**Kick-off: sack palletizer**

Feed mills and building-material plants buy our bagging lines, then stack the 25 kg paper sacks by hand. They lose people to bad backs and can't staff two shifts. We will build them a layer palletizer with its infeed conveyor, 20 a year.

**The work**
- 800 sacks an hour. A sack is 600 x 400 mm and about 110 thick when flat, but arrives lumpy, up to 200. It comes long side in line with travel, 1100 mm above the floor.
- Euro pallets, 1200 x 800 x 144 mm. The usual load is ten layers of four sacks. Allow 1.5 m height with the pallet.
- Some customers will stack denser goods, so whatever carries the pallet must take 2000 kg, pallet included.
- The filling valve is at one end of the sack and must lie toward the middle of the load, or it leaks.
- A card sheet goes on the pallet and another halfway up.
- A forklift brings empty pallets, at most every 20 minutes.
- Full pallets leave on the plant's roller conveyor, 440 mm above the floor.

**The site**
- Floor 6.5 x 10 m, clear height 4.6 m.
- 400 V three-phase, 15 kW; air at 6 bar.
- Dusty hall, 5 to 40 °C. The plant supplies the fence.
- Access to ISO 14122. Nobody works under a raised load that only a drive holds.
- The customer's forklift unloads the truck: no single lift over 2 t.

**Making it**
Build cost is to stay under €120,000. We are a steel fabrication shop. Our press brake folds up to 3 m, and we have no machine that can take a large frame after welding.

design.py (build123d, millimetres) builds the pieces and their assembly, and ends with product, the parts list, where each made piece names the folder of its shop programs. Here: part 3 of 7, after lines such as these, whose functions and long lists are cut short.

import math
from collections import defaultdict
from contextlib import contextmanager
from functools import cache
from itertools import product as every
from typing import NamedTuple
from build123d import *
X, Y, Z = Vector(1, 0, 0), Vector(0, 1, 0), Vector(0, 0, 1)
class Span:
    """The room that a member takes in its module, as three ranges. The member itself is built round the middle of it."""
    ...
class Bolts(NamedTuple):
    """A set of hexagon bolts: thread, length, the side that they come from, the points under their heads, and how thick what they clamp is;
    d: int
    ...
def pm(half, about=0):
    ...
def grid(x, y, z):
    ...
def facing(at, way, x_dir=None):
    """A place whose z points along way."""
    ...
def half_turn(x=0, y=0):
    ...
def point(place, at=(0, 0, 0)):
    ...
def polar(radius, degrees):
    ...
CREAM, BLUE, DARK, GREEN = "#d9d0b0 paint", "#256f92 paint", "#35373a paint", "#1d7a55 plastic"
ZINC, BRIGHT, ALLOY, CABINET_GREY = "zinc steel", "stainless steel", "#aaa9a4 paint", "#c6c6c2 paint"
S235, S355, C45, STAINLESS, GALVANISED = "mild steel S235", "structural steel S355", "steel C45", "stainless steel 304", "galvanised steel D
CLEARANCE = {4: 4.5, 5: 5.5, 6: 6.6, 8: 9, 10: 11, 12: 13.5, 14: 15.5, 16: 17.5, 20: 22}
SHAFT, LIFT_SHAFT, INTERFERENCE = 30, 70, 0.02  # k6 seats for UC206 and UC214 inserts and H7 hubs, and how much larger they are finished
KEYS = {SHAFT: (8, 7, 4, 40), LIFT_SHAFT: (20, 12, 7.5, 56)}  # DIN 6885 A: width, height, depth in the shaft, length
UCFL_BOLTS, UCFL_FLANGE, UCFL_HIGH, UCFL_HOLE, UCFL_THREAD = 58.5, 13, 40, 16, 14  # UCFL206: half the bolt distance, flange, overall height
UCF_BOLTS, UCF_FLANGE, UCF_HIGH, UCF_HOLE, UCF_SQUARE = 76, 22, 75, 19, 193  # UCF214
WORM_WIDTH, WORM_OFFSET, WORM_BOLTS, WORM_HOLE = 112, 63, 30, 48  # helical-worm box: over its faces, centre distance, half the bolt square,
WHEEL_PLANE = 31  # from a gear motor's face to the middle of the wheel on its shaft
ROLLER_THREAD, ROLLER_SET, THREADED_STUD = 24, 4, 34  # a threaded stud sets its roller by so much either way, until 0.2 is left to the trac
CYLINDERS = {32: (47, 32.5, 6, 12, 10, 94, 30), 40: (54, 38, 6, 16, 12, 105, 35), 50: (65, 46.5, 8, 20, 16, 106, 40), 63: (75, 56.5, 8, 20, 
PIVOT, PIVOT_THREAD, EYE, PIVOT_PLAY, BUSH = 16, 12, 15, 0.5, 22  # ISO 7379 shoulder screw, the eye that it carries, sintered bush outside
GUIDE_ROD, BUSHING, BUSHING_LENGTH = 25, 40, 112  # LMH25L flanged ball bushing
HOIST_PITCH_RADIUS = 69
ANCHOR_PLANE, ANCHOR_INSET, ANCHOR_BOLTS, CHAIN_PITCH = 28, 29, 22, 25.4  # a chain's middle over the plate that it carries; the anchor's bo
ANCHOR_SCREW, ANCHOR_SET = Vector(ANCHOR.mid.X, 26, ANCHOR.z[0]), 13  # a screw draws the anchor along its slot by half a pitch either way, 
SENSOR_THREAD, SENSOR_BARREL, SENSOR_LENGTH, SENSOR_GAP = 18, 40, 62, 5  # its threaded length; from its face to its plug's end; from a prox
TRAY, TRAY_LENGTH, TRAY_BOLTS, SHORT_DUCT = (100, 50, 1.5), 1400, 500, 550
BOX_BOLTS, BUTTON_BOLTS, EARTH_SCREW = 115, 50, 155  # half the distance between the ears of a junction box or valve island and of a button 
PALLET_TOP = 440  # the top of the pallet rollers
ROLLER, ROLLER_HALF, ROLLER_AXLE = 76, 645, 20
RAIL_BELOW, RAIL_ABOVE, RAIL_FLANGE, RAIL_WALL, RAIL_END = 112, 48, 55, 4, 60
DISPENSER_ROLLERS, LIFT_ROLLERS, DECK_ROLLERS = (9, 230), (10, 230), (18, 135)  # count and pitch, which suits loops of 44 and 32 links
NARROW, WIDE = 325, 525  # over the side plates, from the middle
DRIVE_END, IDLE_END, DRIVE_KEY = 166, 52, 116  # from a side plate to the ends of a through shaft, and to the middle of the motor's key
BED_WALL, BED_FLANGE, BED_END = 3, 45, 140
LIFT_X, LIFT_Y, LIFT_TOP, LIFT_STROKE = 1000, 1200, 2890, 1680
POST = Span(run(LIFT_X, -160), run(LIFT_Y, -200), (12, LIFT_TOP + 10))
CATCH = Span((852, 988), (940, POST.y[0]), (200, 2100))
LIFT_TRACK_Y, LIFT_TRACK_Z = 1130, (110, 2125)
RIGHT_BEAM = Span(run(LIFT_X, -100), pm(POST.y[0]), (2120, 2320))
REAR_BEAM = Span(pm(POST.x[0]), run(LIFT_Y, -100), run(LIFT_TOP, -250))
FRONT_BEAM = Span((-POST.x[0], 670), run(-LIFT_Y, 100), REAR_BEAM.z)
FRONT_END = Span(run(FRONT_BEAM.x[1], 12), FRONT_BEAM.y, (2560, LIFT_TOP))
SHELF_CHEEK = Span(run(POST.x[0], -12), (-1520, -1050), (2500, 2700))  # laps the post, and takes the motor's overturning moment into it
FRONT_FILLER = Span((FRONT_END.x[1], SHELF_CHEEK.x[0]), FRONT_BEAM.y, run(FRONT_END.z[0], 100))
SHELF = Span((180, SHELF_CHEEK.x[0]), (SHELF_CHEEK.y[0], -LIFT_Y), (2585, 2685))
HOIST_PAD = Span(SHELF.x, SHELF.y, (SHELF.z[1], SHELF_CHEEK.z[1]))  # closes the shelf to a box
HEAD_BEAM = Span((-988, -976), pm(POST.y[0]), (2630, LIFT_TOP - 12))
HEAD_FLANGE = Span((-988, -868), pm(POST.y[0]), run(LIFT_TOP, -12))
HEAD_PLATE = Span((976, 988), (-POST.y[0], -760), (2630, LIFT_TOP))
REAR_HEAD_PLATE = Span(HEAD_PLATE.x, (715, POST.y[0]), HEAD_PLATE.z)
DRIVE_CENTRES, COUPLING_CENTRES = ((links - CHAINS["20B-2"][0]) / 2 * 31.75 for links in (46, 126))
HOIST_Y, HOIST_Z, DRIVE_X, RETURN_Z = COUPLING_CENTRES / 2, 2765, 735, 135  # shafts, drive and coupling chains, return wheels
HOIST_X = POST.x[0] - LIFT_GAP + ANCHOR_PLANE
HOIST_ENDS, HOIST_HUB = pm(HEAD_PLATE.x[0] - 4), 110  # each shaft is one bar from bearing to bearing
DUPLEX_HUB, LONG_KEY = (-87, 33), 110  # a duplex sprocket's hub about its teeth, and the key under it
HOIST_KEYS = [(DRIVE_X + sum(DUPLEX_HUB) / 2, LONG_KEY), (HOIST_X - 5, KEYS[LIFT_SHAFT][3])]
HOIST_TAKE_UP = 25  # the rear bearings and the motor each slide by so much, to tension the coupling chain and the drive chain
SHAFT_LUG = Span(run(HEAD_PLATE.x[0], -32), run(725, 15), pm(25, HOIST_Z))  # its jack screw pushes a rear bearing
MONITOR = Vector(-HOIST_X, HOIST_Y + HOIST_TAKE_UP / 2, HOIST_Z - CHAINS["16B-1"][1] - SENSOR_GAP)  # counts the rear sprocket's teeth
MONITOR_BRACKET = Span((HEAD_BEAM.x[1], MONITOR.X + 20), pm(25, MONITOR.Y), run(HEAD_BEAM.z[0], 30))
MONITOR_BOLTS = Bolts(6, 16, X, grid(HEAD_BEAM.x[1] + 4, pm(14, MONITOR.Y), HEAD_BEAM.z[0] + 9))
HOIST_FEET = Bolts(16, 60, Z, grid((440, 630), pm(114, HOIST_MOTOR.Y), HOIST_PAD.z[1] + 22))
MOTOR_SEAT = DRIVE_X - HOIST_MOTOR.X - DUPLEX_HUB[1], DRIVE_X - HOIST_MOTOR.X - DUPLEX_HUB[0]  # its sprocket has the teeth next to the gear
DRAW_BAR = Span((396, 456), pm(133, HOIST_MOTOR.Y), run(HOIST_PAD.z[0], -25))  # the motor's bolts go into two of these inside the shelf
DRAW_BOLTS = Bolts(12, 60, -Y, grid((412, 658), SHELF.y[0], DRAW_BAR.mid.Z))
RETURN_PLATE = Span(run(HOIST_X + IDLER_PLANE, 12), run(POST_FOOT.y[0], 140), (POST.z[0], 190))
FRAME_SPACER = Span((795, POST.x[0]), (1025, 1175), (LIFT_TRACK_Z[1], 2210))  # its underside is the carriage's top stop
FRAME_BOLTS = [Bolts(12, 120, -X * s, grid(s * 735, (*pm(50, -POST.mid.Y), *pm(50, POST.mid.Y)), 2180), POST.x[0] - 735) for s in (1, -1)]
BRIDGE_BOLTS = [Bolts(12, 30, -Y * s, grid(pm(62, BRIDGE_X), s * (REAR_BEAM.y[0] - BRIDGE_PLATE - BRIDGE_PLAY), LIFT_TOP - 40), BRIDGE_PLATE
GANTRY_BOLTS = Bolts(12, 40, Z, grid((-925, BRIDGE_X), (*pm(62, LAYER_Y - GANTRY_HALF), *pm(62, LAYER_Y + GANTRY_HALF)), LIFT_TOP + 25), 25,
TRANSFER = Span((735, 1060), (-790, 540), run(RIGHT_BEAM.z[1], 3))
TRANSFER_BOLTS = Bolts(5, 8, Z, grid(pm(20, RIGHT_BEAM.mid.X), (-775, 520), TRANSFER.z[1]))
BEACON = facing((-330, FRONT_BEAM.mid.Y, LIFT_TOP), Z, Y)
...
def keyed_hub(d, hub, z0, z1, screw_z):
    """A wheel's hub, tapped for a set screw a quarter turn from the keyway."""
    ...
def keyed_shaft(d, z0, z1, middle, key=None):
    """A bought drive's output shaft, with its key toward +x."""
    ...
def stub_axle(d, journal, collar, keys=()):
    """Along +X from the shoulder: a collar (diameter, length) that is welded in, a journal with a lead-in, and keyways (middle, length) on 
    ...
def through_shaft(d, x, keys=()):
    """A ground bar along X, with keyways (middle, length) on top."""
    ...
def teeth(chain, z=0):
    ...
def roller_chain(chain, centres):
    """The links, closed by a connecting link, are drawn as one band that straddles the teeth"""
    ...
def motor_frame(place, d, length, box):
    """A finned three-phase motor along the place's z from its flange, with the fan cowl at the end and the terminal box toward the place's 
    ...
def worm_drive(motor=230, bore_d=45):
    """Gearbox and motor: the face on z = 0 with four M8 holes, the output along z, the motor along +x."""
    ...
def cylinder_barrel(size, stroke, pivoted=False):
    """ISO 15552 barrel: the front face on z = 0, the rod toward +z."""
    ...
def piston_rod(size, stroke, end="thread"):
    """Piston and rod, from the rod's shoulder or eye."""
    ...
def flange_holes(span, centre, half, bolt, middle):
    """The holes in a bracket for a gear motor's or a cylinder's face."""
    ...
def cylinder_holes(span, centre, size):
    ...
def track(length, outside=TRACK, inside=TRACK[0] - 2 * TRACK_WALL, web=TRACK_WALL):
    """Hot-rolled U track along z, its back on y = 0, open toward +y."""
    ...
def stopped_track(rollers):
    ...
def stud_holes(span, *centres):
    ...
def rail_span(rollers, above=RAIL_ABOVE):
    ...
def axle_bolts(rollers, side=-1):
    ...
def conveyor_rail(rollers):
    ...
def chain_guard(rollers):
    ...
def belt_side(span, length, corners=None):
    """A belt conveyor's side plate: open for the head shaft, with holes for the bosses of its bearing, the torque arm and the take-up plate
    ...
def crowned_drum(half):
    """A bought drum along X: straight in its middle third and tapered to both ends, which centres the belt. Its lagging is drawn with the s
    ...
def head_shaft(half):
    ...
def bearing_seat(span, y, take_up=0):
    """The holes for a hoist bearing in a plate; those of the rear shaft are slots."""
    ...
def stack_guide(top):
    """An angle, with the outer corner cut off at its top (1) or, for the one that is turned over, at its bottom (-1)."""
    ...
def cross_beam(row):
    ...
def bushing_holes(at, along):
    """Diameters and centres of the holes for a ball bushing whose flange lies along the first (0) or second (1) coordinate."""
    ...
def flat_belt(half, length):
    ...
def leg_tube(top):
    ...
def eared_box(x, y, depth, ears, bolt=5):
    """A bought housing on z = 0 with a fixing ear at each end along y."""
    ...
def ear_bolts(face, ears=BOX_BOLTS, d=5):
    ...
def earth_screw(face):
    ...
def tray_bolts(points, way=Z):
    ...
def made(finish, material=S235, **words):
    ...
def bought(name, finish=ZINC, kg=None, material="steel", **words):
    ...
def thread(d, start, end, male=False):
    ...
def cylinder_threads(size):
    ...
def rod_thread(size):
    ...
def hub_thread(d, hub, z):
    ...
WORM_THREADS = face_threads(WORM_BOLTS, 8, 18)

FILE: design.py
@made(CREAM)
def make_right_beam():
    with BuildPart() as piece:
        hollow_section(RIGHT_BEAM, 5)
        tapped(RIGHT_BEAM, TRANSFER_BOLTS)
    return piece.part


@made(CREAM)
def make_rear_beam():
    with BuildPart() as piece:
        hollow_section(REAR_BEAM, 5)
        boss_holes(REAR_BEAM, *BRIDGE_BOLTS)
    return piece.part


@made(CREAM)
def make_front_beam():
    with BuildPart() as piece:
        hollow_section(FRONT_BEAM, 5)
        boss_holes(FRONT_BEAM, *BRIDGE_BOLTS)
        tapped(FRONT_BEAM, ear_bolts(BEACON, BUTTON_BOLTS))
    return piece.part


@made(CREAM)
def make_front_end():
    with BuildPart() as piece:
        plate(FRONT_END, radius=10)
    return piece.part


@made(CREAM)
def make_front_filler():  # passes under the drive chain
    with BuildPart() as piece:
        hollow_section(FRONT_FILLER, 6)
    return piece.part


@made(CREAM)
def make_shelf_cheek():
    with BuildPart() as piece:
        _, (y0, y1), (z0, z1) = SHELF_CHEEK.ranges
        plate(SHELF_CHEEK, [(y0, SHELF.z[0] - 10, 10), (-LIFT_Y, z0), (y1, z0, 10), (y1, z1, 10), (y0, z1)])
    return piece.part


@made(CREAM)
def make_motor_shelf():
    with BuildPart() as piece:
        channel(SHELF, 0, 6, 1)
        for at in DRAW_BOLTS.points:
            bore(at - SHELF.mid, Y, CLEARANCE[12], 6)
    return piece.part


@made(CREAM)
def make_hoist_pad():
    with BuildPart() as piece:
        plate(HOIST_PAD)
        for at in HOIST_FEET.points:
            slot(HOIST_PAD, CLEARANCE[16], (at.X, at.Y + 5 - HOIST_TAKE_UP), (at.X, at.Y + 5))
    return piece.part


@made(ZINC)
def make_draw_bar():
    with BuildPart() as piece:
        prism(DRAW_BAR, 1, rectangle(DRAW_BAR.x, DRAW_BAR.z))
        tapped(DRAW_BAR, HOIST_FEET)
        bore(Vector(DRAW_BOLTS.points[0].X, DRAW_BAR.y[0], DRAW_BAR.mid.Z) - DRAW_BAR.mid, Y, DRAW_BOLTS.d, 45)
    return piece.part


@made(CREAM)
def make_head_beam():
    with BuildPart() as piece:
        plate(HEAD_BEAM)
        bearing_seat(HEAD_BEAM, -HOIST_Y)
        bearing_seat(HEAD_BEAM, HOIST_Y, HOIST_TAKE_UP)
        tapped(HEAD_BEAM, MONITOR_BOLTS)
    return piece.part


@made(CREAM)
def make_head_flange():
    with BuildPart() as piece:
        plate(HEAD_FLANGE)
        tapped(HEAD_FLANGE, GANTRY_BOLTS)
    return piece.part


@made(CREAM)
def make_head_plate():
    with BuildPart() as piece:
        plate(HEAD_PLATE)
        bearing_seat(HEAD_PLATE, -HOIST_Y)
    return piece.part


@made(CREAM)
def make_rear_head_plate():
    with BuildPart() as piece:
        plate(REAR_HEAD_PLATE)
        bearing_seat(REAR_HEAD_PLATE, HOIST_Y, HOIST_TAKE_UP)
    return piece.part


@made(CREAM)
def make_shaft_lug():
    with BuildPart() as piece:
        plate(SHAFT_LUG)
        holes(SHAFT_LUG, 16, (SHAFT_LUG.mid.X, HOIST_Z))
    return piece.part


@made(ZINC)
def make_monitor_bracket():
    with BuildPart() as piece:
        (x0, x1), _, (z0, z1) = MONITOR_BRACKET.ranges
        folded(MONITOR_BRACKET, 1, 4, [(x1, z1), (x0, z1), (x0, z0)])
        cleared(MONITOR_BRACKET, MONITOR_BOLTS)
        bore(Vector(MONITOR.X, MONITOR.Y, z1) - MONITOR_BRACKET.mid, -Z, SENSOR_THREAD, 4)
    return piece.part


@made(CREAM)
def make_return_plate():
    with BuildPart() as piece:
        plate(RETURN_PLATE)
        slot(RETURN_PLATE, CLEARANCE[20], (HOIST_Y, RETURN_Z - 20), (HOIST_Y, RETURN_Z + 15))
    return piece.part


@bought("rubber buffer 50 x 38 with M10 stud", "black rubber", 0.1, "rubber", threads=[thread(10, (0, 0, 0), (0, 0, -12), male=True)])
def make_buffer():
    with BuildPart() as piece:
        shank(10, 0, 12)
        turned([(0, 0), (25, 0), (25, 38, 6), (0, 38)])
    return piece.part


@made(BRIGHT, "alloy steel 42CrMo4")
def make_hoist_shaft():  # no weld and no shoulder: at the rated load it bends by 105 N/mm2 under the drive sprocket
    with BuildPart() as piece:
        through_shaft(LIFT_SHAFT, HOIST_ENDS, [(side * x, length) for side in (-1, 1) for x, length in HOIST_KEYS])
    return piece.part


@bought("parallel key DIN 6885 A 20x12x110", BRIGHT)
def make_duplex_key():
    with BuildPart() as piece:
        extrude(slot_sketch(LONG_KEY, KEYS[LIFT_SHAFT][0]), KEYS[LIFT_SHAFT][1])
    return piece.part


@bought("parallel key DIN 6885 A 20x12x56", BRIGHT)
def make_hoist_key():
    with BuildPart() as piece:
        extrude(slot_sketch(KEYS[LIFT_SHAFT][3], KEYS[LIFT_SHAFT][0]), KEYS[LIFT_SHAFT][1])
    return piece.part


@bought("sprocket 16B-1, 17 teeth, bore 70 H7 keyed", "blackened steel", threads=hub_thread(LIFT_SHAFT, HOIST_HUB, -26))
def make_hoist_sprocket():
    with BuildPart() as piece:
        teeth("16B-1")
        keyed_hub(LIFT_SHAFT, HOIST_HUB, -40, 30, -26)
    return piece.part


@bought("sprocket 20B-2, 16 teeth, hub 120 long, bore 70 H7 keyed", "#5a2a22 paint", threads=hub_thread(LIFT_SHAFT, HOIST_HUB, -60))
def make_duplex_sprocket():
    with BuildPart() as piece:
        teeth("20B-2")
        keyed_hub(LIFT_SHAFT, HOIST_HUB, *DUPLEX_HUB, -60)
    return piece.part


@bought("flange ball bearing unit UCF214", "#2c3136 paint", 5.9, "cast iron")
def make_hoist_bearing():
    with BuildPart() as piece:
        block(pm(UCF_SQUARE / 2), pm(UCF_SQUARE / 2), (0, UCF_FLANGE), 18)
        turned([(0, 0), (78, 0), (78, 54, 8), (0, 54)])
        disc(90, 0, 54, Mode.SUBTRACT)
        for at in grid(pm(UCF_BOLTS), pm(UCF_BOLTS), 0):
            bore(at, Z, UCF_HOLE, UCF_FLANGE)
    return piece.part


@bought("flange ball bearing unit UCF214", BRIGHT)
def make_hoist_insert():
    with BuildPart() as piece:
        disc(89.9, 3, UCF_HIGH)
        disc(LIFT_SHAFT, 0, UCF_HIGH, Mode.SUBTRACT)
    return piece.part


@bought("helical gear motor 5.5 kW 400 V with 110 Nm brake, absolute encoder and rotary limit switch, 56:1", "#4a4e50 paint", 125, "cast iron")
def make_hoist_motor():  # the brake is on the motor's shaft, ahead of the gearing: it holds 110 Nm x 56 / 0.069 m = 89 kN at the chains, against 24 kN
    with BuildPart() as piece:
        block((-130, 110), pm(92), (-270, 0), 40)
        block((-130, -108), pm(135), (-265, -5))
        disc(140, 0, 12)
        disc(240, -290, -270)
        motor_frame(facing((0, 0, -290), -Z, X), 196, 460, 140)
        disc(80, -120, 12, Mode.SUBTRACT)
        for z, y in every((-230, -40), pm(114)):
            bore((-130, y, z), X, CLEARANCE[16], 22)
    return piece.part


@bought("helical gear motor 5.5 kW 400 V with 110 Nm brake, absolute encoder and rotary limit switch, 56:1", BRIGHT)
def make_hoist_motor_shaft():
    with BuildPart() as piece:
        disc(79.9, -119, MOTOR_SEAT[0])
        keyed_shaft(LIFT_SHAFT, *MOTOR_SEAT, sum(MOTOR_SEAT) / 2, LONG_KEY)
    return piece.part


@bought("roller chain 16B-1, 60 kN, 224 links with connecting link", "blackened steel", 15.5)
def make_hoist_chain():
    with BuildPart() as piece:
        roller_chain("16B-1", HOIST_Z - RETURN_Z)
    return piece.part


@bought("roller chain 20B-2, 170 kN, 46 links with connecting link", "#3a2622 paint", 10.5)
def make_drive_chain():
    with BuildPart() as piece:
        roller_chain("20B-2", DRIVE_CENTRES)
    return piece.part


@bought("roller chain 20B-2, 170 kN, 126 links with connecting link", "blackened steel", 28.5)
def make_coupling_chain():
    with BuildPart() as piece:
        roller_chain("20B-2", COUPLING_CENTRES)
    return piece.part


@made(BLUE)
def make_carriage_side():
    with BuildPart() as piece:
        hollow_section(CARRIAGE_SIDE, 5)
    return piece.part


@made(BLUE)
def make_carriage_cross():
    with BuildPart() as piece:
        hollow_section(CARRIAGE_CROSS, 5)
    return piece.part

@made(BLUE, S355)
def make_corner_plate():
    with BuildPart() as piece:
        _, (y0, y1), (z0, z1) = CORNER.ranges
        stop_face = FRAME_SPACER.z[0] - LIFT_STROKE
        plate(CORNER, [(y0, z0, 20), (y1, z0, 20), (y1, stop_face, 20), (POST.y[0] + 15, stop_face), (POST.y[0] - 15, z1), (y0, z1, 20)])
        stud_holes(CORNER, *((LIFT_TRACK_Y, z) for z in CORNER_ROLLERS))
        for y in pm(HOIST_PITCH_RADIUS - ANCHOR_INSET, HOIST_Y):
            slot(CORNER, CLEARANCE[12], *((y, z) for z in pm(ANCHOR_BOLTS + ANCHOR_SET, ANCHOR_Z)))
        tapped(CORNER, CATCH_BOLTS)
    return piece.part


@made(BLUE)
def make_anchor_lug():
    with BuildPart() as piece:
        plate(ANCHOR_LUG)
        holes(ANCHOR_LUG, CLEARANCE[10], (ANCHOR_SCREW.X, ANCHOR_SCREW.Y))
    return piece.part


@made(CREAM)
def make_lift_rail():
    with BuildPart() as piece:
        conveyor_rail(LIFT_ROLLERS)
    return piece.part


@made(CREAM)
def make_lift_guard():
    with BuildPart() as piece:
        chain_guard(LIFT_ROLLERS)
    return piece.part


@made(BLUE)
def make_centring_bracket():
    with BuildPart() as piece:
        _, (y0, y1), (z0, z1) = CENTRING_BRACKET.ranges
        plate(CENTRING_BRACKET, [(y0, z0), (y1, z0), (y1, z0 + 45), (y0 + 70, z0 + 70), (y0 + 70, z1, 6), (y0, z1, 6)])
        cylinder_holes(CENTRING_BRACKET, (CENTRING.Y, CENTRING.Z), 40)
    return piece.part


@made(BLUE)
def make_centring_bar():
    with BuildPart() as piece:
        _, (_, y), (z0, z1) = CENTRING_BAR.ranges
        half = [(CENTRING.Y - 22, PALLET_TOP + 6), (CENTRING.Y - 22, z0, 12), (CENTRING.Y + 22, z0, 12), (CENTRING.Y + 22, PALLET_TOP + 6), (y, PALLET_TOP + 6, 10), (y, z1, 10)]
        plate(CENTRING_BAR, [*half, *((-c[0], *c[1:]) for c in reversed(half))])
        holes(CENTRING_BAR, CLEARANCE[12], *((at, CENTRING.Z) for at in pm(CENTRING.Y)))
    return piece.part


@bought("air cylinder ISO 15552 40 x 200, with reed switches", "aluminium", 1.5, "aluminium", threads=cylinder_threads(40))
def make_centring_cylinder():
    with BuildPart() as piece:
        cylinder_barrel(40, CENTRING_STROKE)
    return piece.part


@bought("air cylinder ISO 15552 40 x 200, with reed switches", BRIGHT, threads=rod_thread(40))
def make_centring_piston():
    with BuildPart() as piece:
        piston_rod(40, CENTRING_STROKE)
    return piece.part


@made(BLUE)
def make_eye_tab():
    with BuildPart() as piece:
        plate(EYE_TAB, radius=5)
        holes(EYE_TAB, SENSOR_THREAD, (PALLET_EYE.X, PALLET_EYE.Y))
    return piece.part


@made(BLUE, S355)
def make_catch_base():
    with BuildPart() as piece:
        plate(CATCH_BASE, radius=8)
        cleared(CATCH_BASE, CATCH_BOLTS)
    return piece.part


@made(BLUE)
def make_catch_web():
    with BuildPart() as piece:
        (x0, x1), _, (z0, z1) = CATCH_WEB.ranges
        plate(CATCH_WEB, [(x0, z0), (x1, z1 - CATCH_GUIDE - 15), (x1, z1), (CATCH_BRACKET.x[0], z1), (x0, CATCH_BASE.z[1])])
        holes(CATCH_WEB, CATCH_GUIDE + 0.2, (CATCH.mid.X, PIN_Z))
    return piece.part


@made(BLUE)
def make_catch_guide():
    with BuildPart() as piece:
        length = CATCH_SLEEVE[1] - CATCH_SLEEVE[0]
        disc(CATCH_GUIDE, 0, length)
        disc(GUIDE_ROD + 0.5, 0, length, Mode.SUBTRACT)
    return piece.part


@made(BLUE)
def make_catch_bracket():
    with BuildPart() as piece:
        (x0, x1), (y0, y1), _ = CATCH_BRACKET.ranges
        folded(CATCH_BRACKET, 2, 5, [(x0, y1), (x0, y0), (x1, y0)])
        cleared(CATCH_BRACKET, Bolts(6, 20, Y, grid(pm(CYLINDERS[32][1] / 2, CATCH.mid.X), y0 + 5, pm(CYLINDERS[32][1] / 2, PIN_Z))))
        bore(Vector(CATCH.mid.X, y0, PIN_Z) - CATCH_BRACKET.mid, Y, CYLINDERS[32][6] + 1, 5)
    return piece.part


@bought("air cylinder ISO 15552 32 x 50, spring out, with reed switches", "aluminium", 0.8, "aluminium", threads=cylinder_threads(32))
def make_catch_cylinder():
    with BuildPart() as piece:
        cylinder_barrel(32, CATCH_STROKE)
    return piece.part


@bought("air cylinder ISO 15552 32 x 50, spring out, with reed switches", BRIGHT, threads=rod_thread(32))
def make_catch_piston():
    with BuildPart() as piece:
        piston_rod(32, CATCH_STROKE)
    return piece.part


@made(BRIGHT, "hardened shaft steel")
def make_catch_pin():
    with BuildPart() as piece:
        disc(GUIDE_ROD, 0, CATCH_PIN)
        bore((0, 0, 0), Z, 10, 28)
    return piece.part


@bought("warning beacon 24 V, LED, red", "#c0281e plastic", 0.25, "PC")
def make_beacon():
    with BuildPart() as piece:
        eared_box(72, 72, 20, BUTTON_BOLTS)
        turned([(0, 20), (33, 20), (31, 84, 14), (0, 84)])
    return piece.part


@made(CREAM)
def make_frame_side():
    with BuildPart() as piece:
        hollow_section(FRAME_SIDE, 4)
        for at in FRAME_BOLTS[0].points:
            bore(at - FRAME_SIDE.mid, X, SLEEVE, FRAME_SIDE.size[0])
    return piece.part


@made(CREAM)
def make_frame_sleeve():
    with BuildPart() as piece:
        disc(SLEEVE, 0, FRAME_SIDE.size[0])
        disc(CLEARANCE[12], 0, FRAME_SIDE.size[0], Mode.SUBTRACT)
    return piece.part


@made(CREAM)
def make_frame_plug():
    with BuildPart() as piece:
        plate(FRAME_PLUG, radius=8)
        tapped(FRAME_PLUG, END_BOLTS)
    return piece.part


@made(CREAM)
def make_frame_end():
    with BuildPart() as piece:
        channel(FRAME_END, 0, 4, 0)
        cleared(FRAME_END, END_BOLTS)
    return piece.part


@made(CREAM)
def make_frame_spacer():
    with BuildPart() as piece:
        block(*(pm(s / 2) for s in FRAME_SPACER.size))
        cleared(FRAME_SPACER, FRAME_BOLTS[0])
    return piece.part


@made("#6b645c paint", S355)
def make_plate_track():
    with BuildPart() as piece:
        track(FRAME_SIDE.size[1] - 100)
    return piece.part


@made(CREAM)
def make_plate_bracket():
    with BuildPart() as piece:
        (x0, x1), _, (z0, z1) = PLATE_BRACKET.ranges
        side, under = -FRAME_SIDE.x[0], FRAME_SIDE.z[0]
        plate(PLATE_BRACKET, [(x0, under - 10), (side - 15, z0), (side + 15, z0), (side + 30, under), (x1, under), (x1, z1), (side, z1), (side, under), (x0, under)])
        cylinder_holes(PLATE_BRACKET, (PLATE_CYLINDER.X, PLATE_CYLINDER.Z), 63)
    return piece.part


@made(BRIGHT, STAINLESS)
def make_drop_plate():
    with BuildPart() as piece:
        plate(PLATE_SHEET, radius=5)
    return piece.part


@made(BLUE)
def make_plate_bar():
    with BuildPart() as piece:
        plate(PLATE_BAR)
        holes(PLATE_BAR, ROLLER_THREAD, *((y, PLATE_TRACK_Z) for y in PLATE_ROLLERS))
    return piece.part


@made(BLUE)
def make_plate_rib():
    with BuildPart() as piece:
        hollow_section(PLATE_RIB, 3)
    return piece.part


@made(BLUE)
def make_plate_lug():
    with BuildPart() as piece:
        (x0, x1), _, (z0, z1) = PLATE_LUG.ranges
        face, edge = -PLATE_BAR.x[0], PLATE_BAR.z[0]
        plate(PLATE_LUG, [(x0, z0, 10), (x1, z0, 10), (x1, z1, 10), (face, z1), (face, edge), (x0, edge)])
        holes(PLATE_LUG, CLEARANCE[16], (PLATE_CYLINDER.X, PLATE_CYLINDER.Z))
    return piece.part


@made(BLUE)
def make_lug_gusset():
    with BuildPart() as piece:
        _, (y0, y1), (z0, z1) = LUG_GUSSET.ranges
        plate(LUG_GUSSET, [(y0, PLATE_BAR.z[0] + 5), (y1 - 20, z0), (y1, z0), (y1, z1), (y0, z1)])
    return piece.part


@bought("self-aligning rod coupler M16", kg=0.45, threads=[thread(16, (0, 0, 0), (0, 0, 36)), thread(16, (0, 0, COUPLER[1]), (0, 0, COUPLER[1] + 34), male=True)])
def make_rod_coupler():  # its stud floats by 2 mm and 4 degrees; it is drawn as one piece
    with BuildPart() as piece:
        hexagon(27, 25)
        disc(COUPLER[0], 20, COUPLER[1])
        disc(16, COUPLER[1], COUPLER[1] + 34)
        disc(16, 0, 36, Mode.SUBTRACT)
    return piece.part


@bought("air cylinder ISO 15552 63 x 700, cushioned, with reed switches", "aluminium", 4.6, "aluminium", threads=cylinder_threads(63))
def make_plate_cylinder():
    with BuildPart() as piece:
        cylinder_barrel(63, PLATE_STROKE)
    return piece.part


@bought("air cylinder ISO 15552 63 x 700, cushioned, with reed switches", BRIGHT, threads=rod_thread(63))
def make_plate_piston():
    with BuildPart() as piece:
        piston_rod(63, PLATE_STROKE)
    return piece.part


@made(CREAM)
def make_press_beam():
    with BuildPart() as piece:
        hollow_section(PRESS_BEAM, 4)
    return piece.part


@made(CREAM)
def make_jack_plate():
    with BuildPart() as piece:
        plate(JACK_PLATE)
        flange_holes(JACK_PLATE, (PRESS_JACK.X, PRESS_Z), WORM_BOLTS, 8, WORM_HOLE)
    return piece.part


@made(CREAM)
def make_bushing_plate():
    with BuildPart() as piece:
        plate(BUSHING_PLATE)
        for d, centre in bushing_holes((PRESS_RODS, PRESS_Z), 0):
            holes(BUSHING_PLATE, d, centre)
    return piece.part


@bought("ball screw jack with 0.37 kW 400 V brake motor, stroke 250, encoder and limit switches", "#77736c paint", 14, "aluminium", threads=WORM_THREADS)
def make_press_jack():
    with BuildPart() as piece:
        worm_drive(150, 32)
    return piece.part


@bought("ball screw jack with 0.37 kW 400 V brake motor, stroke 250, encoder and limit switches", BRIGHT, threads=[thread(10, (0, 0, 0), (0, 0, -26))])
def make_press_ram():
    with BuildPart() as piece:
        disc(31.9, PRESS_JACK.Y - WORM_WIDTH - PRESS.y[1] + 5, 0)
        bore((0, 0, 0), -Z, 10, 26)
    return piece.part


@made(BRIGHT, "hardened shaft steel")
def make_press_rod():
    with BuildPart() as piece:
        disc(GUIDE_ROD, -PRESS_ROD, 0)
        bore((0, 0, 0), -Z, 10, 28)
    return piece.part


@made(CREAM)
def make_press_plate():
    with BuildPart() as piece:
        channel(PRESS, 0, 5, 2)
        cleared(PRESS, PRESS_BOLTS, FACE_BOLTS)
    return piece.part


@made(GREEN, "PP")
def make_press_face():
    with BuildPart() as piece:
        plate(PRESS_FACE, radius=10)
        holes(PRESS_FACE, FACE_BOLTS.d, *((at.X, at.Z) for at in FACE_BOLTS.points))
        holes(PRESS_FACE, 30, *((at.X, at.Z) for at in PRESS_BOLTS.points))
    return piece.part


@made(CREAM)
def make_back_stop():
    with BuildPart() as piece:
        hollow_section(BACK_STOP, 3)
    return piece.part


@made(CREAM)
def make_stop_strut():
    with BuildPart() as piece:
        hollow_section(STOP_STRUT, 3)
    return piece.part


@made(CREAM)
def make_stop_pad():
    with BuildPart() as piece:
        plate(STOP_PAD, radius=5)
        tapped(STOP_PAD, STRUT_BOLTS)
    return piece.part


@made(CREAM)
def make_stop_foot():
    with BuildPart() as piece:
        plate(STOP_FOOT, radius=8)
        for at in STRUT_BOLTS.points[:2]:
            slot(STOP_FOOT, CLEARANCE[10], *((x, at.Y) for x in pm(STOP_SET, at.X)))
    return piece.part


@made(BRIGHT, STAINLESS)
def make_transfer_plate():  # bridges the deck and the drop plates
    with BuildPart() as piece:
        (x0, x1), (y0, y1), _ = TRANSFER.ranges
        plate(TRANSFER, [(x0, y0 + 25, 5), (HOIST_X + 35, y0 + 25), (HOIST_X + 60, y0), (x1, y0, 5), (x1, y1, 5), (x0, y1, 5)])
        cleared(TRANSFER, TRANSFER_BOLTS)
    return piece.part


@made(CREAM)
def make_pallet_rail():
    with BuildPart() as piece:
        conveyor_rail(DISPENSER_ROLLERS)
        cleared(rail_span(DISPENSER_ROLLERS), GUIDE_BOLTS._replace(points=[point(half_turn(), at - PALLET_CONVEYOR) for at in GUIDE_BOLTS.points]))
    return piece.part


@made(CREAM)
def make_pallet_guard():
    with BuildPart() as piece:
        chain_guard(DISPENSER_ROLLERS)
    return piece.part


@made("#8d8672 paint")
def make_conveyor_leg():
    with BuildPart() as piece:
        (x0, x1), _, (z0, z1) = CONVEYOR_LEG.ranges
        plate(CONVEYOR_LEG, [(x0 + 22, z0, 5), (x1 - 22, z0, 5), (x1, z1), (x0, z1)])
        bore((0, 0, (z0 - z1) / 2), Z, 12, 48)
    return piece.part


@bought("levelling foot 100 with M12 x 145 stud and anchor hole", BRIGHT, 0.45, threads=[thread(12, (0, 0, 25), (0, 0, 165), male=True)])
def make_levelling_foot():
    with BuildPart() as piece:
        turned([(0, 0), (50, 0), (50, 5), (14, 18), (10, 25), (6, 25), (6, 165), (0, 165)])
        bore((36, 0, 0), Z, 11, 20)
    return piece.part


@made(CREAM)
def make_column():
    with BuildPart() as piece:
        hollow_section(COLUMN, 6)
    return piece.part


@made(CREAM)
def make_valve_column():
    with BuildPart() as piece:
        hollow_section(COLUMN, 6)
        tapped(COLUMN, ear_bolts(COLUMN_BOX), earth_screw(COLUMN_BOX), ear_bolts(COLUMN_VALVES), ear_bolts(AIR_INLET, BUTTON_BOLTS), ear_bolts(COLUMN_STOP, BUTTON_BOLTS))
        for z in COLUMN_HOLES:
            bore((0, -COLUMN.size[1] / 2, z - COLUMN.mid.Z), Y, 25, 6)
    return piece.part


@made(CREAM)
def make_column_cap():
    with BuildPart() as piece:
        plate(COLUMN_CAP, radius=12)
    return piece.part


@made(CREAM)
def make_column_beam():
    with BuildPart() as piece:
        hollow_section(COLUMN_BEAM, 6)
        boss_holes(COLUMN_BEAM, FORK_MOTOR_BOLTS)
    return piece.part


@made(CREAM)
def make_column_sill():
    with BuildPart() as piece:
        hollow_section(COLUMN_SILL, 5)
        boss_holes(COLUMN_SILL, STRAP_BOLTS)
    return piece.part


@made(CREAM)
def make_base_beam():
    with BuildPart() as piece:
        hollow_section(BASE_BEAM, 4)
    return piece.part


@made(CREAM)
def make_base_cap():
    with BuildPart() as piece:
        plate(BASE_CAP, radius=8)
    return piece.part


@made(CREAM)
def make_base_cross():
    with BuildPart() as piece:
        hollow_section(BASE_CROSS, 4)
    return piece.part


@made(CREAM, threads=[thread(12, *(Z * z for z in pm(BASE_TAB.size[2] / 2)))])
def make_base_tab():
    with BuildPart() as piece:
        plate(BASE_TAB, radius=20)
        holes(BASE_TAB, 12, (BASE_TAB.mid.X, BASE_TAB.mid.Y))
    return piece.part


@made(CREAM)
def make_anchor_tab():
    with BuildPart() as piece:
        plate(ANCHOR_TAB)
        holes(ANCHOR_TAB, CLEARANCE[16], (ANCHOR_TAB.mid.X + 5, ANCHOR_TAB.mid.Y))
    return piece.part


@made(ZINC)
def make_base_strap():
    with BuildPart() as piece:
        plate(BASE_STRAP, radius=10)
        cleared(BASE_STRAP, STRAP_BOLTS)
        holes(BASE_STRAP, CLEARANCE[12], (CONVEYOR_LEG.mid.X, BASE_STRAP.mid.Y))
    return piece.part


@made(CREAM)
def make_pallet_guide():
    with BuildPart() as piece:
        (x0, x1), (y0, y1), _ = PALLET_GUIDE.ranges
        plate(PALLET_GUIDE, [(ROLLER_HALF + 5, y0), (x1, y0), (x1, y1), (x0, y1, 5), (x0, y1 - 120, 200)])
        cleared(PALLET_GUIDE, GUIDE_BOLTS)
    return piece.part


@made(CREAM)
def make_eye_bar():
    with BuildPart() as piece:
        plate(EYE_BAR, radius=5)
        holes(EYE_BAR, SENSOR_THREAD, *((STACK.X, y) for y in PALLET_EYES))
    return piece.part


@bought("lockable shut-off and exhaust valve, G1/2 inlet", "black plastic", 0.3, "aluminium")
def make_air_inlet():  # the plant's air comes in here: G1/2, ISO 228
    with BuildPart() as piece:
        eared_box(44, 70, 44, BUTTON_BOLTS)
        disc(30, 44, 62)
        rod((0, 0, 22), X, 26, 40)
        bore((40, 0, 22), -X, 20.96, 14)
    return piece.part


@made(CREAM)
def make_base_gusset():
    with BuildPart() as piece:
        extrude(outline_of([(0, 0), (70, 0), (70, 8), (8, 70), (0, 70)]), GUSSET_WALL / 2, both=True)
    return piece.part


@made("#6b645c paint", S355)
def make_fork_track():
    with BuildPart() as piece:
        stopped_track(FORK_RUN)
    return piece.part


@made(BLUE, threads=[thread(16, *(Vector(HANDWHEEL.X, y, HANDWHEEL.Z) - FORK_SIDE.mid for y in FORK_SIDE.y))])
def make_fork_side():
    with BuildPart() as piece:
        (x0, x1), _, (z0, z1) = FORK_SIDE.ranges
        plate(FORK_SIDE, [(x0 + 20, z0, 15), (x1, z0, 15), (x1, z1 - 75, 15), (x0 + 84, z1 - 75, 10), (x0 + 60, z1, 20), (x0, z1, 20), (x0, z1 - 60, 8), (x0 + 20, z1 - 60)])
        holes(FORK_SIDE, ROLLER_THREAD, *((FORK_TRACK_X, z) for z in FORK_ROLLERS))
        holes(FORK_SIDE, 16, (HANDWHEEL.X, HANDWHEEL.Z))
        cleared(FORK_SIDE, SHAFT_BOLTS[0])
    return piece.part


@made(BLUE)
def make_fork_tube():
    with BuildPart() as piece:
        hollow_section(FORK_TUBE, 5)
    return piece.part


@made(BLUE)
def make_fork_hanger():
    with BuildPart() as piece:
        plate(FORK_HANGER, radius=8)
        holes(FORK_HANGER, CLEARANCE[12], *((FORK_ANCHOR.Y - ANCHOR_INSET, z) for z in pm(ANCHOR_BOLTS, FORK_ANCHOR.Z)))
    return piece.part


@made(BLUE)
def make_shaft_stay():
    with BuildPart() as piece:
        (x0, x1), _, (z0, z1) = SHAFT_STAY.ranges
        plate(SHAFT_STAY, [(x0, z0, 8), (x0 + 90, z0), (x1, FORK_TUBE.z[0] - 45, 15), *rectangle(FORK_TUBE.x[::-1], FORK_TUBE.z)[:4], (x1, FORK_TUBE.z[1] + 45, 15), (x0 + 90, z1), (x0, z1, 8)])
        window(SHAFT_STAY, rectangle((x0 + 25, FORK_TUBE.x[0] - 55), (640, 815), 12))
        for z, end in zip(FORK_SHAFTS, SHAFT_STAY.z):
            slot(SHAFT_STAY, FORK_SHAFT + 0.4, (FORK_SHAFT_X, z), (FORK_SHAFT_X, end))
    return piece.part


@made(BRIGHT, "hardened shaft steel")
def make_fork_shaft():
    with BuildPart() as piece:
        half = (FORK_SPAN[1] - FORK_SPAN[0]) / 2 - SHAFT_PLAY
        disc(FORK_SHAFT, *pm(half))
        for side in (-1, 1):
            bore(Z * side * half, -Z * side, 16, 40)
    return piece.part


@bought("linear ball bearing block SC40UU", "aluminium", 1.7, "aluminium", threads=[thread(10, at, at + Z * 25) for at in grid(pm(BLOCK_BOLTS[0]), pm(BLOCK_BOLTS[1]), 0)])
def make_linear_block():
    with BuildPart() as piece:
        block(pm(51), pm(BLOCK_LENGTH / 2), (0, 62))
        block(pm(32), pm(BLOCK_LENGTH / 2), (0, 78))
        bore((0, -BLOCK_LENGTH / 2, FORK_SHAFT_X - ARM_BACK.x[1]), Y, FORK_SHAFT + 0.04, BLOCK_LENGTH)
        for at in grid(pm(BLOCK_BOLTS[0]), pm(BLOCK_BOLTS[1]), 0):
            bore(at, Z, 10, 25)
    return piece.part


@made(BLUE)
def make_arm_bracket():
    with BuildPart() as piece:
        plate(ARM_BRACKET)
        cylinder_holes(ARM_BRACKET, (ARM_CYLINDER.X, ARM_CYLINDER.Z), 40)
    return piece.part


@bought("air cylinder ISO 15552 40 x 150, with reed switches", "aluminium", 1.3, "aluminium", threads=cylinder_threads(40))
def make_arm_cylinder():
    with BuildPart() as piece:
        cylinder_barrel(40, ARM_STROKE)
    return piece.part


@bought("air cylinder ISO 15552 40 x 150, with reed switches", BRIGHT, threads=rod_thread(40))
def make_arm_piston():
    with BuildPart() as piece:
        piston_rod(40, ARM_STROKE)
    return piece.part


@made(BLUE)
def make_arm_web():
    with BuildPart() as piece:
        (x0, x1), _, (z0, z1) = ARM_WEB.ranges
        plate(ARM_WEB, [(x0, z0, 15), (x1, z0), (x1, z1), (x0 + 170, z1, 40), (x0, z0 + 125, 40)])
    return piece.part


@made(BLUE)
def make_arm_flange():
    with BuildPart() as piece:
        (x0, x1), (y0, y1), _ = ARM_FLANGE.ranges
        plate(ARM_FLANGE, [(x0, y1), (x0, y1 - 8), (x0 + 120, y0), (x1, y0), (x1, y1)])
    return piece.part


@made(BLUE)
def make_arm_rib():
    with BuildPart() as piece:
        plate(ARM_RIB)
    return piece.part


@made(BLUE)
def make_tine():
    with BuildPart() as piece:
        (x0, x1), (y0, y1), _ = TINE.ranges
        plate(TINE, [(x0, y0), (x1, y0), (x1 - 15, y1, 20), (x0 + 15, y1, 20)])
    return piece.part


@made(BLUE)
def make_arm_back():
    with BuildPart() as piece:
        _, (y0, y1), (z0, z1) = ARM_BACK.ranges
        edge = z1 - ARM_HORN[1]
        plate(ARM_BACK, [(y0, z0, 6), (y1, z0, 6), (y1, edge, 6), (y0 + ARM_HORN[0] + 20, edge, 10), (y0 + ARM_HORN[0], z1, 6), (y0, z1)])
        cleared(ARM_BACK, ARM_BOLTS)
    return piece.part


@made(BLUE)
def make_stack_guide():
    with BuildPart() as piece:
        stack_guide(1)
    return piece.part


@made(BLUE)
def make_far_stack_guide():
    with BuildPart() as piece:
        stack_guide(-1)
    return piece.part


@made(BLUE)
def make_arm_lug():
    with BuildPart() as piece:
        plate(ARM_LUG)
        holes(ARM_LUG, CLEARANCE[12], (ARM_CYLINDER.X, ARM_CYLINDER.Z))
    return piece.part


@made(BLUE)
def make_arm_stop():  # meets the handwheel's screw
    with BuildPart() as piece:
        plate(ARM_STOP)
    return piece.part


@bought("handwheel 100 with M16 x 160 screw", "black plastic", 0.45, "PA6", threads=[thread(16, (0, 0, 0), (0, 0, -HANDWHEEL_SCREW), male=True)])
def make_handwheel():
    with BuildPart() as piece:
        shank(16, 0, HANDWHEEL_SCREW)
        turned([(0, 0), (50, 0, 9), (50, 20, 9), (34, 20, 4), (31, 8), (18, 8), (16, 18), (0, 18)])
    return piece.part


@bought("helical-worm gear motor 0.75 kW 400 V with brake and absolute encoder, 100:1, box rated 295 Nm", "#8b857a paint", 24, "aluminium", threads=WORM_THREADS)
def make_fork_motor():
    with BuildPart() as piece:
        worm_drive()
        mirror(about=Plane.XZ, mode=Mode.REPLACE)
    return piece.part


@bought("helical-worm gear motor 0.75 kW 400 V with brake and absolute encoder, 100:1, box rated 295 Nm", BRIGHT)
def make_fork_motor_shaft():
    with BuildPart() as piece:
        disc(44.9, -WORM_WIDTH, 0)
        keyed_shaft(SHAFT, 0, 60, WHEEL_PLANE + 2)
    return piece.part


@bought("sprocket 16B-1, 17 teeth, bore 30 H7 keyed", "blackened steel", threads=hub_thread(SHAFT, 70, 17))
def make_fork_sprocket():
    with BuildPart() as piece:
        teeth("16B-1")
        keyed_hub(SHAFT, 70, -15, 26, 17)
    return piece.part


@bought("roller chain 16B-1, 120 links with connecting link", "blackened steel", 8)
def make_fork_chain():
    with BuildPart() as piece:
        roller_chain("16B-1", FORK_MOTOR.Z - FORK_IDLER_Z)
    return piece.part


@made(CREAM)
def make_deck_cross():
    with BuildPart() as piece:
        cross_beam(DECK_ROWS[0])
    return piece.part


@made(CREAM)
def make_header_cross():  # the middle one, under a post of the pusher
    with BuildPart() as piece:
        cross_beam(DECK_ROWS[1])
    return piece.part


@made(CREAM)
def make_ladder_cross():  # the rear one, under the pusher's other post
    with BuildPart() as piece:
        cross_beam(DECK_ROWS[2])
    return piece.part


@made(CREAM)
def make_deck_leg():
    with BuildPart() as piece:
        leg_tube(DECK_CROSS.z[0])
    return piece.part


@made(CREAM)
def make_long_deck_beam():
    with BuildPart() as piece:
        span = Span(PORTAL_FOOT.x, DECK_BAYS[0].y, DECK_CROSS.z)
        hollow_section(span, TUBE_WALL)
        boss_holes(span, PORTAL_BOLTS)
    return piece.part


@made(CREAM)
def make_short_deck_beam():
    with BuildPart() as piece:
        hollow_section(DECK_BAYS[1], TUBE_WALL)
    return piece.part

@made(CREAM)
def make_tray_stub():
    with BuildPart() as piece:
        hollow_section(TRAY_STUB, 5)
        tapped(TRAY_STUB, tray_bolts(grid(TRAY_STUB.x[0] + TRAY[0] / 2, DECK_ROWS[0], TRAY_STUB.z[1])))
    return piece.part


@made(CREAM)
def make_gusset():
    with BuildPart() as piece:
        extrude(outline_of([(0, 0), (GUSSET, 0), (GUSSET, 15), (15, GUSSET), (0, GUSSET)]), GUSSET_WALL / 2, both=True)
    return piece.part


@made("#8b8d8e paint")
def make_platform_floor():  # painted with a non-slip grit
    with BuildPart() as piece:
        plate(FLOOR)
    return piece.part


@made(CREAM)
def make_stringer():
    with BuildPart() as piece:
        hollow_section(STRINGER, 3)
    return piece.part


@made(CREAM)
def make_floor_bearer():
    with BuildPart() as piece:
        hollow_section(FLOOR_BEARER, 3)
    return piece.part


@made(CREAM)
def make_rail_post():
    with BuildPart() as piece:
        hollow_section(RAIL_POST, 3)
    return piece.part


@made(CREAM)
def make_top_rail():
    with BuildPart() as piece:
        hollow_section(TOP_RAIL, 3)
    return piece.part


@made(CREAM)
def make_knee_rail():
    with BuildPart() as piece:
        hollow_section(KNEE, 2)
    return piece.part


@made(CREAM)
def make_end_rail():
    with BuildPart() as piece:
        hollow_section(END_RAIL, 3)
    return piece.part


@made(CREAM)
def make_end_knee_rail():
    with BuildPart() as piece:
        hollow_section(END_KNEE, 2)
    return piece.part


@made(CREAM)
def make_inner_toe_plate():
    with BuildPart() as piece:
        plate(INNER_TOE)
    return piece.part


@made(CREAM)
def make_outer_toe_plate():
    with BuildPart() as piece:
        plate(OUTER_TOE)
    return piece.part


@made(CREAM)
def make_end_toe_plate():
    with BuildPart() as piece:
        plate(END_TOE)
    return piece.part


@made(CREAM)
def make_step_stile():
    with BuildPart() as piece:
        hollow_section(STEP_STILE, 3)
    return piece.part


@made(CREAM)
def make_gate_stile():
    with BuildPart() as piece:
        hollow_section(STEP_STILE, 3)
        cleared(STEP_STILE, GATE_BOLTS)
    return piece.part


@made(CREAM)
def make_step():
    with BuildPart() as piece:
        hollow_section(STEP, 3)
    return piece.part


@made(CREAM)
def make_ladder_foot():  # a floor anchor
    with BuildPart() as piece:
        plate(LADDER_FOOT, radius=8)
        holes(LADDER_FOOT, CLEARANCE[12], (60, 0))
    return piece.part


@made(CREAM)
def make_hanging_tab():
    with BuildPart() as piece:
        plate(HANGING_TAB)
        slot(HANGING_TAB, CLEARANCE[12], (0, -6), (0, 6))
    return piece.part


@made(CREAM)
def make_ladder_tab():
    with BuildPart() as piece:
        plate(LADDER_TAB)
        slot(LADDER_TAB, CLEARANCE[12], (0, -6), (0, 6))
    return piece.part


@bought("self-closing safety gate 560, to ISO 14122, with a sprung hinge", "#e3c21c paint", material="aluminium", threads=[thread(8, (0, 30, z), (0, 16, z)) for z in pm(180)])
def make_gate_hinge():
    with BuildPart() as piece:
        block(pm(20), (16, 30), pm(250))
        for side in (-1, 1):
            block(pm(14), (-14, 30), sorted((side * 236, side * 250)), 8)
        disc(12, *pm(240))
        for at in GATE_BOLTS.points:
            bore((0, 30, at.Z - GATE.Z), -Y, GATE_BOLTS.d, 14)
    return piece.part


@bought("self-closing safety gate 560, to ISO 14122, with a sprung hinge", "#e3c21c paint", material="aluminium")
def make_gate_leaf():  # shut, its striker lies on the other stile
    with BuildPart() as piece:
        extrude(Plane.YZ * outline_of(rectangle((-520, -10), pm(235), 5)), 12.5, both=True)
        extrude(Plane.YZ * outline_of(rectangle((-495, -35), pm(210), 20)), 12.5, both=True, mode=Mode.SUBTRACT)
        disc(28, *pm(235.8))
        block((-24, -12), (-520, -495), pm(40))
        block((-24, -HANDRAIL / 2), (-560, -495), pm(40))
        disc(12.2, *pm(236), Mode.SUBTRACT)
    return piece.part


@made(CREAM)
def make_ladder_stile():
    with BuildPart() as piece:
        hollow_section(STILE, 3)
    return piece.part


@made(CREAM)
def make_ladder_rung():
    with BuildPart() as piece:
        hollow_section(RUNG, 3)
    return piece.part


@made(CREAM)
def make_portal_foot():
    with BuildPart() as piece:
        plate(PORTAL_FOOT, radius=8)
        for at in PORTAL_BOLTS.points[:2]:
            slot(PORTAL_FOOT, CLEARANCE[12], *((x, at.Y) for x in pm(10, at.X)))
    return piece.part


@made(CREAM)
def make_portal_post():
    with BuildPart() as piece:
        hollow_section(PORTAL_POST, TUBE_WALL)
    return piece.part


@made(CREAM)
def make_button_post():  # the portal's post that carries a stop button
    with BuildPart() as piece:
        span = Span(pm(TUBE / 2, DECK_SIDES[1]), pm(TUBE / 2, PORTAL_ROWS[1]), PORTAL_POST.z)
        hollow_section(span, 5)
        tapped(span, ear_bolts(PLATFORM_STOP, BUTTON_BOLTS))
    return piece.part


@made(CREAM)
def make_portal_cross():
    with BuildPart() as piece:
        hollow_section(PORTAL_CROSS, TUBE_WALL)
    return piece.part


@made(CREAM)
def make_portal_rear_cross():
    with BuildPart() as piece:
        span = Span(PORTAL_CROSS.x, pm(TUBE / 2, PORTAL_ROWS[1]), PORTAL_CROSS.z)
        hollow_section(span, 5)
        tapped(span, ear_bolts(PORTAL_BOX), earth_screw(PORTAL_BOX), ear_bolts(PORTAL_VALVES))
    return piece.part


@made(CREAM)
def make_portal_side():
    with BuildPart() as piece:
        hollow_section(PORTAL_SIDE, TUBE_WALL)
    return piece.part


@made(CREAM)
def make_portal_panel():
    with BuildPart() as piece:
        plate(PORTAL_PANEL)
        holes(PORTAL_PANEL, SENSOR_THREAD, (TURNER.Y, PORTAL_PANEL.z[1] - 20))
    return piece.part


@made(CREAM)
def make_top_belt_side():
    with BuildPart() as piece:
        (y0, y1), (z0, z1) = TOP_SIDE.y, TOP_SIDE.z
        feet = [y - TOP_BELT.Y for y in PORTAL_ROWS]
        belt_side(TOP_SIDE, TOP_BELT_LENGTH, [(y0, -z1), (feet[0] - 70, -z1), (feet[0] - 30, z0), (feet[1] + 30, z0), (feet[1] + 70, -z1), (y1, -z1, 10), (y1, z1, 10), (y0, z1)])
    return piece.part


@made(CREAM)
def make_top_bed():  # the belt slides on it
    with BuildPart() as piece:
        channel(TOP_BED, 1, BED_WALL, 3)
    return piece.part


@bought("conveyor drum 200 x 1010, crowned and lagged, with hubs 30 H7, keyway and grub screws", DARK)
def make_wide_drum():
    with BuildPart() as piece:
        crowned_drum(WIDE)
    return piece.part


@made(BRIGHT, C45)
def make_wide_head_shaft():
    with BuildPart() as piece:
        head_shaft(WIDE)
    return piece.part


@made(BRIGHT, C45)
def make_wide_tail_shaft():
    with BuildPart() as piece:
        through_shaft(SHAFT, pm(WIDE + IDLE_END))
    return piece.part


@bought("conveyor belt 1000 x 4, two-ply, spliced on the machine", "#55544c rubber", material="rubber")
def make_top_belt():
    with BuildPart() as piece:
        flat_belt(WIDE, TOP_BELT_LENGTH)
    return piece.part


@made(CREAM)
def make_stool():
    with BuildPart() as piece:
        hollow_section(STOOL, TUBE_WALL)
    return piece.part


@made(CREAM)
def make_stool_cap():
    with BuildPart() as piece:
        plate(STOOL_CAP, radius=8)
    return piece.part


@made(CREAM)
def make_skirt():
    with BuildPart() as piece:
        plate(SKIRT)
        holes(SKIRT, 20, *((SKIRT_HOLES[0] + u, SKIRT_HOLES[1] + v) for u, v in (polar(40, 60 * k) for k in range(6))))
    return piece.part


@made(CREAM)
def make_roller_ear():
    with BuildPart() as piece:
        _, (y0, y1), (z0, z1) = ROLLER_EAR.ranges
        plate(ROLLER_EAR, [(y0, z0), (y1, z0 + 18, 10), (y1, z1, 10), (y0, z1)])
        holes(ROLLER_EAR, CLEARANCE[8], (TRANSFER_AXLE.Y, TRANSFER_AXLE.Z))
    return piece.part


@bought("idle conveyor roller 50 x 1020 with ball bearings, axle 1290", BRIGHT)
def make_transfer_roller():
    with BuildPart() as piece:
        half = WIDE - 15
        disc(TRANSFER_ROLLER, *pm(half))
        disc(TRANSFER_ROLLER - 4, *pm(half - 20), Mode.SUBTRACT)
        disc(ROLLER_AXLE + 0.1, *pm(half), Mode.SUBTRACT)
    return piece.part


@bought("idle conveyor roller 50 x 1020 with ball bearings, axle 1290", threads=[thread(8, (0, 0, s * ROLLER_HALF), (0, 0, s * (ROLLER_HALF - 22))) for s in (-1, 1)])
def make_transfer_axle():
    with BuildPart() as piece:
        disc(ROLLER_AXLE, *pm(ROLLER_HALF))
        for side in (-1, 1):
            bore(Z * side * ROLLER_HALF, -Z * side, 8, 22)
    return piece.part


@made(CREAM)
def make_deck_rail():
    with BuildPart() as piece:
        conveyor_rail(DECK_ROLLERS)
    return piece.part


@made(CREAM)
def make_low_deck_rail():  # the layer is pushed over it; with the transfer plate off, a spanner reaches the axle bolts from above
    with BuildPart() as piece:
        span = rail_span(DECK_ROLLERS, DECK_EDGE)
        folded(span, 1, RAIL_WALL, [corner[:2] for corner in rectangle(span.x, span.z)[:3]])
        cleared(span, axle_bolts(DECK_ROLLERS))
    return piece.part


@made(CREAM)
def make_deck_guard():
    with BuildPart() as piece:
        chain_guard(DECK_ROLLERS)
    return piece.part


@made(CREAM)
def make_row_stop():
    with BuildPart() as piece:
        plate(ROW_STOP, radius=10)
        holes(ROW_STOP, SENSOR_THREAD, (0, ROW_EYE))
    return piece.part


@bought("roller chain 10B-1, 32 links with connecting link", "blackened steel", 0.5)
def make_deck_chain():
    with BuildPart() as piece:
        roller_chain("10B-1", DECK_ROLLERS[1])
    return piece.part


@bought("helical-worm gear motor 0.75 kW 400 V, 10:1, box rated 170 Nm", ALLOY, 15, "aluminium", threads=WORM_THREADS)
def make_deck_motor():
    with BuildPart() as piece:
        worm_drive()
    return piece.part


@bought("helical-worm gear motor 0.75 kW 400 V, 10:1, box rated 170 Nm", BRIGHT)
def make_deck_motor_shaft():
    with BuildPart() as piece:
        disc(44.9, -WORM_WIDTH, 0)
        keyed_shaft(SHAFT, 0, 60, WHEEL_PLANE + 2)
    return piece.part


@made(CREAM)
def make_turner_plate():
    with BuildPart() as piece:
        plate(TURNER_PLATE, radius=10)
        holes(TURNER_PLATE, 50, (0, 0))
        holes(TURNER_PLATE, UCFL_THREAD, *((v, 0) for v in pm(UCFL_BOLTS)), *((0, v) for v in pm(UCFL_BOLTS)))
        tapped(TURNER_PLATE, STOOL_BOLTS)
    return piece.part


@made(ALLOY)
def make_motor_stool():
    with BuildPart() as piece:
        (x0, x1), _, (z0, z1) = MOTOR_STOOL.ranges
        foot = z0 + STOOL_WALL
        folded(MOTOR_STOOL, 1, STOOL_WALL, [(x1, foot), (110, foot), (110, z1), (-110, z1), (-110, foot), (x0, foot)], 12)
        cleared(MOTOR_STOOL, STOOL_BOLTS)
        tapped(MOTOR_STOOL, TURNER_BOLTS)
        bore((0, 0, (z1 - z0) / 2), -Z, 60, STOOL_WALL)
    return piece.part


@bought("planetary gear motor 0.55 kW 400 V with brake and absolute encoder, 40:1, hollow shaft 30", "#c4c4c0 paint", 14, "aluminium")
def make_turner_motor():
    with BuildPart() as piece:
        block(pm(72), pm(72), (0, 12), 14)
        disc(112, 0, 110)
        disc(150, 110, 122)
        motor_frame(facing((0, 0, 122), Z, -X), 140, 235, 88)
        disc(50, 0, 70, Mode.SUBTRACT)
        for at in grid(pm(58), pm(58), 0):
            bore(at, Z, CLEARANCE[8], 12)
    return piece.part


@bought("planetary gear motor 0.55 kW 400 V with brake and absolute encoder, 40:1, hollow shaft 30", BRIGHT)
def make_turner_motor_sleeve():
    with BuildPart() as piece:
        disc(49.9, 0, 69)
        keyed_bore(SHAFT, 0, 63)
    return piece.part


@made(BRIGHT, S355)
def make_spindle():
    with BuildPart() as piece:
        stub_axle(SHAFT, SPINDLE_JOURNAL, SPINDLE_COLLAR, [SPINDLE_KEY])
    return piece.part


@bought("shaft collar DIN 705 A 30", "blackened steel", threads=[thread(8, (22.5, 0, 8), (15, 0, 8))])
def make_shaft_collar():  # the head hangs on it
    with BuildPart() as piece:
        disc(45, 0, 16)
        disc(SHAFT + 2 * INTERFERENCE, 0, 16, Mode.SUBTRACT)
        bore((0, 0, 8), X, 8, 25)
    return piece.part


@made(ZINC)
def make_turner_disc():
    with BuildPart() as piece:
        disc(DISC, *pm((DISC_Z[1] - DISC_Z[0]) / 2))
        disc(SPINDLE_COLLAR[0] + 0.4, *pm(10), Mode.SUBTRACT)
        for y in pm(235):
            bore((0, y, -10), Z, 110, 20)
    return piece.part


@made(ZINC)
def make_turner_flag():
    with BuildPart() as piece:
        disc(TURNER_FLAG, 0, TURNER_HOME.Z - DISC_Z[1])
    return piece.part


@made("#4a6674 paint")
def make_cheek():  # the two are clamped to a gauge bar, 288 long within 0.1, while they are welded to the disc
    with BuildPart() as piece:
        (x0, x1), _, (z0, z1) = CHEEK.ranges
        plate(CHEEK, [(x0, z0, 29), (x1, z0, 29), (x1, z0 + 60), (x1 - 40, z1), (x0 + 40, z1), (x0, z0 + 60)])
        window(CHEEK, rectangle(pm(180), (z0 + 35, z1 - 30), 20))
        holes(CHEEK, PIVOT_THREAD, *((x, PADDLE_PIVOT.Z) for x in pm(PADDLE_PIVOT.X)))
    return piece.part


@made("#4a6674 paint")
def make_hanging_lug():
    with BuildPart() as piece:
        plate(HANGING_LUG, [(HANGING_LUG.x[0], HANGING_LUG.z[0], 15), (HANGING_LUG.x[1], HANGING_LUG.z[0], 15), *rectangle(HANGING_LUG.x, HANGING_LUG.z)[2:]])
        holes(HANGING_LUG, PIVOT_THREAD, (PADDLE_PINS[0].X, PADDLE_PINS[0].Z))
    return piece.part


@made("#4a6674 paint")
def make_paddle_arm():
    with BuildPart() as piece:
        (x0, x1), _, (z0, z1) = PADDLE_ARM.ranges
        plate(PADDLE_ARM, [(x0, z0), (x0 + 40, z0), (x1, PADDLE_PIVOT.Z - 30, 60), (x1, z1, 28), (x1 - 60, z1, 28)])
        holes(PADDLE_ARM, PADDLE_TUBE + 0.2, (PADDLE.X, PADDLE.Z + PADDLE_LOOP[1] / 2))
        holes(PADDLE_ARM, BUSH, (PADDLE_PIVOT.X, PADDLE_PIVOT.Z))
    return piece.part


@made("#4a6674 paint")
def make_paddle_bar():
    with BuildPart() as piece:
        hollow_section(PADDLE_BAR, 3)
    return piece.part


@made("#4a6674 paint")
def make_paddle_lug():
    with BuildPart() as piece:
        plate(PADDLE_LUG)
        holes(PADDLE_LUG, PIVOT_THREAD, (PADDLE_PINS[1].X, PADDLE_PINS[1].Z))
    return piece.part


@made("#4a6674 paint")
def make_paddle_loop():
    with BuildPart() as piece:
        straight, radius = (PADDLE_LOOP[0] - PADDLE_LOOP[1]) / 2, PADDLE_LOOP[1] / 2
        with BuildLine() as path:
            Line((0.5, radius), (straight, radius))
            ThreePointArc((straight, radius), (straight + radius, 0), (straight, -radius))
            Line((straight, -radius), (-straight, -radius))
            ThreePointArc((-straight, -radius), (-straight - radius, 0), (-straight, radius))
            Line((-straight, radius), (-0.5, radius))
        with BuildSketch(Plane((0.5, radius, 0), z_dir=X)):
            Circle(PADDLE_TUBE / 2)
            Circle(PADDLE_TUBE / 2 - 2, mode=Mode.SUBTRACT)
        sweep(path=path.line)
    return piece.part


@bought("air cylinder ISO 15552 50 x 125 with eyes at both ends and reed switches", "aluminium", 1.5, "aluminium")
def make_paddle_cylinder():
    with BuildPart() as piece:
        cylinder_barrel(50, PADDLE_STROKE, pivoted=True)
    return piece.part


@bought("air cylinder ISO 15552 50 x 125 with eyes at both ends and reed switches", BRIGHT)
def make_paddle_piston():
    with BuildPart() as piece:
        piston_rod(50, PADDLE_STROKE, "eye")
    return piece.part


@made(CREAM)
def make_bridge():
    with BuildPart() as piece:
        hollow_section(BRIDGE, 5)
        boss_holes(BRIDGE, GANTRY_BOLTS)
    return piece.part


@made(CREAM)
def make_bridge_end():
    with BuildPart() as piece:
        plate(BRIDGE_END)
        cleared(BRIDGE_END, *BRIDGE_BOLTS)
    return piece.part


@made(ZINC)
def make_end_shim():  # cut from the sheet that suits the gap as built
    with BuildPart() as piece:
        plate(END_SHIM)
        cleared(END_SHIM, *BRIDGE_BOLTS)
    return piece.part


@made(CREAM)
def make_pusher_beam():
    with BuildPart() as piece:
        hollow_section(PUSHER_BEAM, 5)
    return piece.part


@made(CREAM)
def make_pusher_drive_beam():
    with BuildPart() as piece:
        hollow_section(PUSHER_BEAM, 5)
        boss_holes(PUSHER_BEAM, PUSHER_MOTOR_BOLTS)
    return piece.part


@made("#6b645c paint", S355)
def make_pusher_track():
    with BuildPart() as piece:
        stopped_track(PUSHER_RUN)
    return piece.part


@made(CREAM)
def make_beam_tab():
    with BuildPart() as piece:
        plate(BEAM_TAB, radius=6)
        for at in TAB_BOLTS.points[:2]:
            slot(BEAM_TAB, CLEARANCE[12], *((x, at.Y) for x in pm(12, at.X)))
    return piece.part
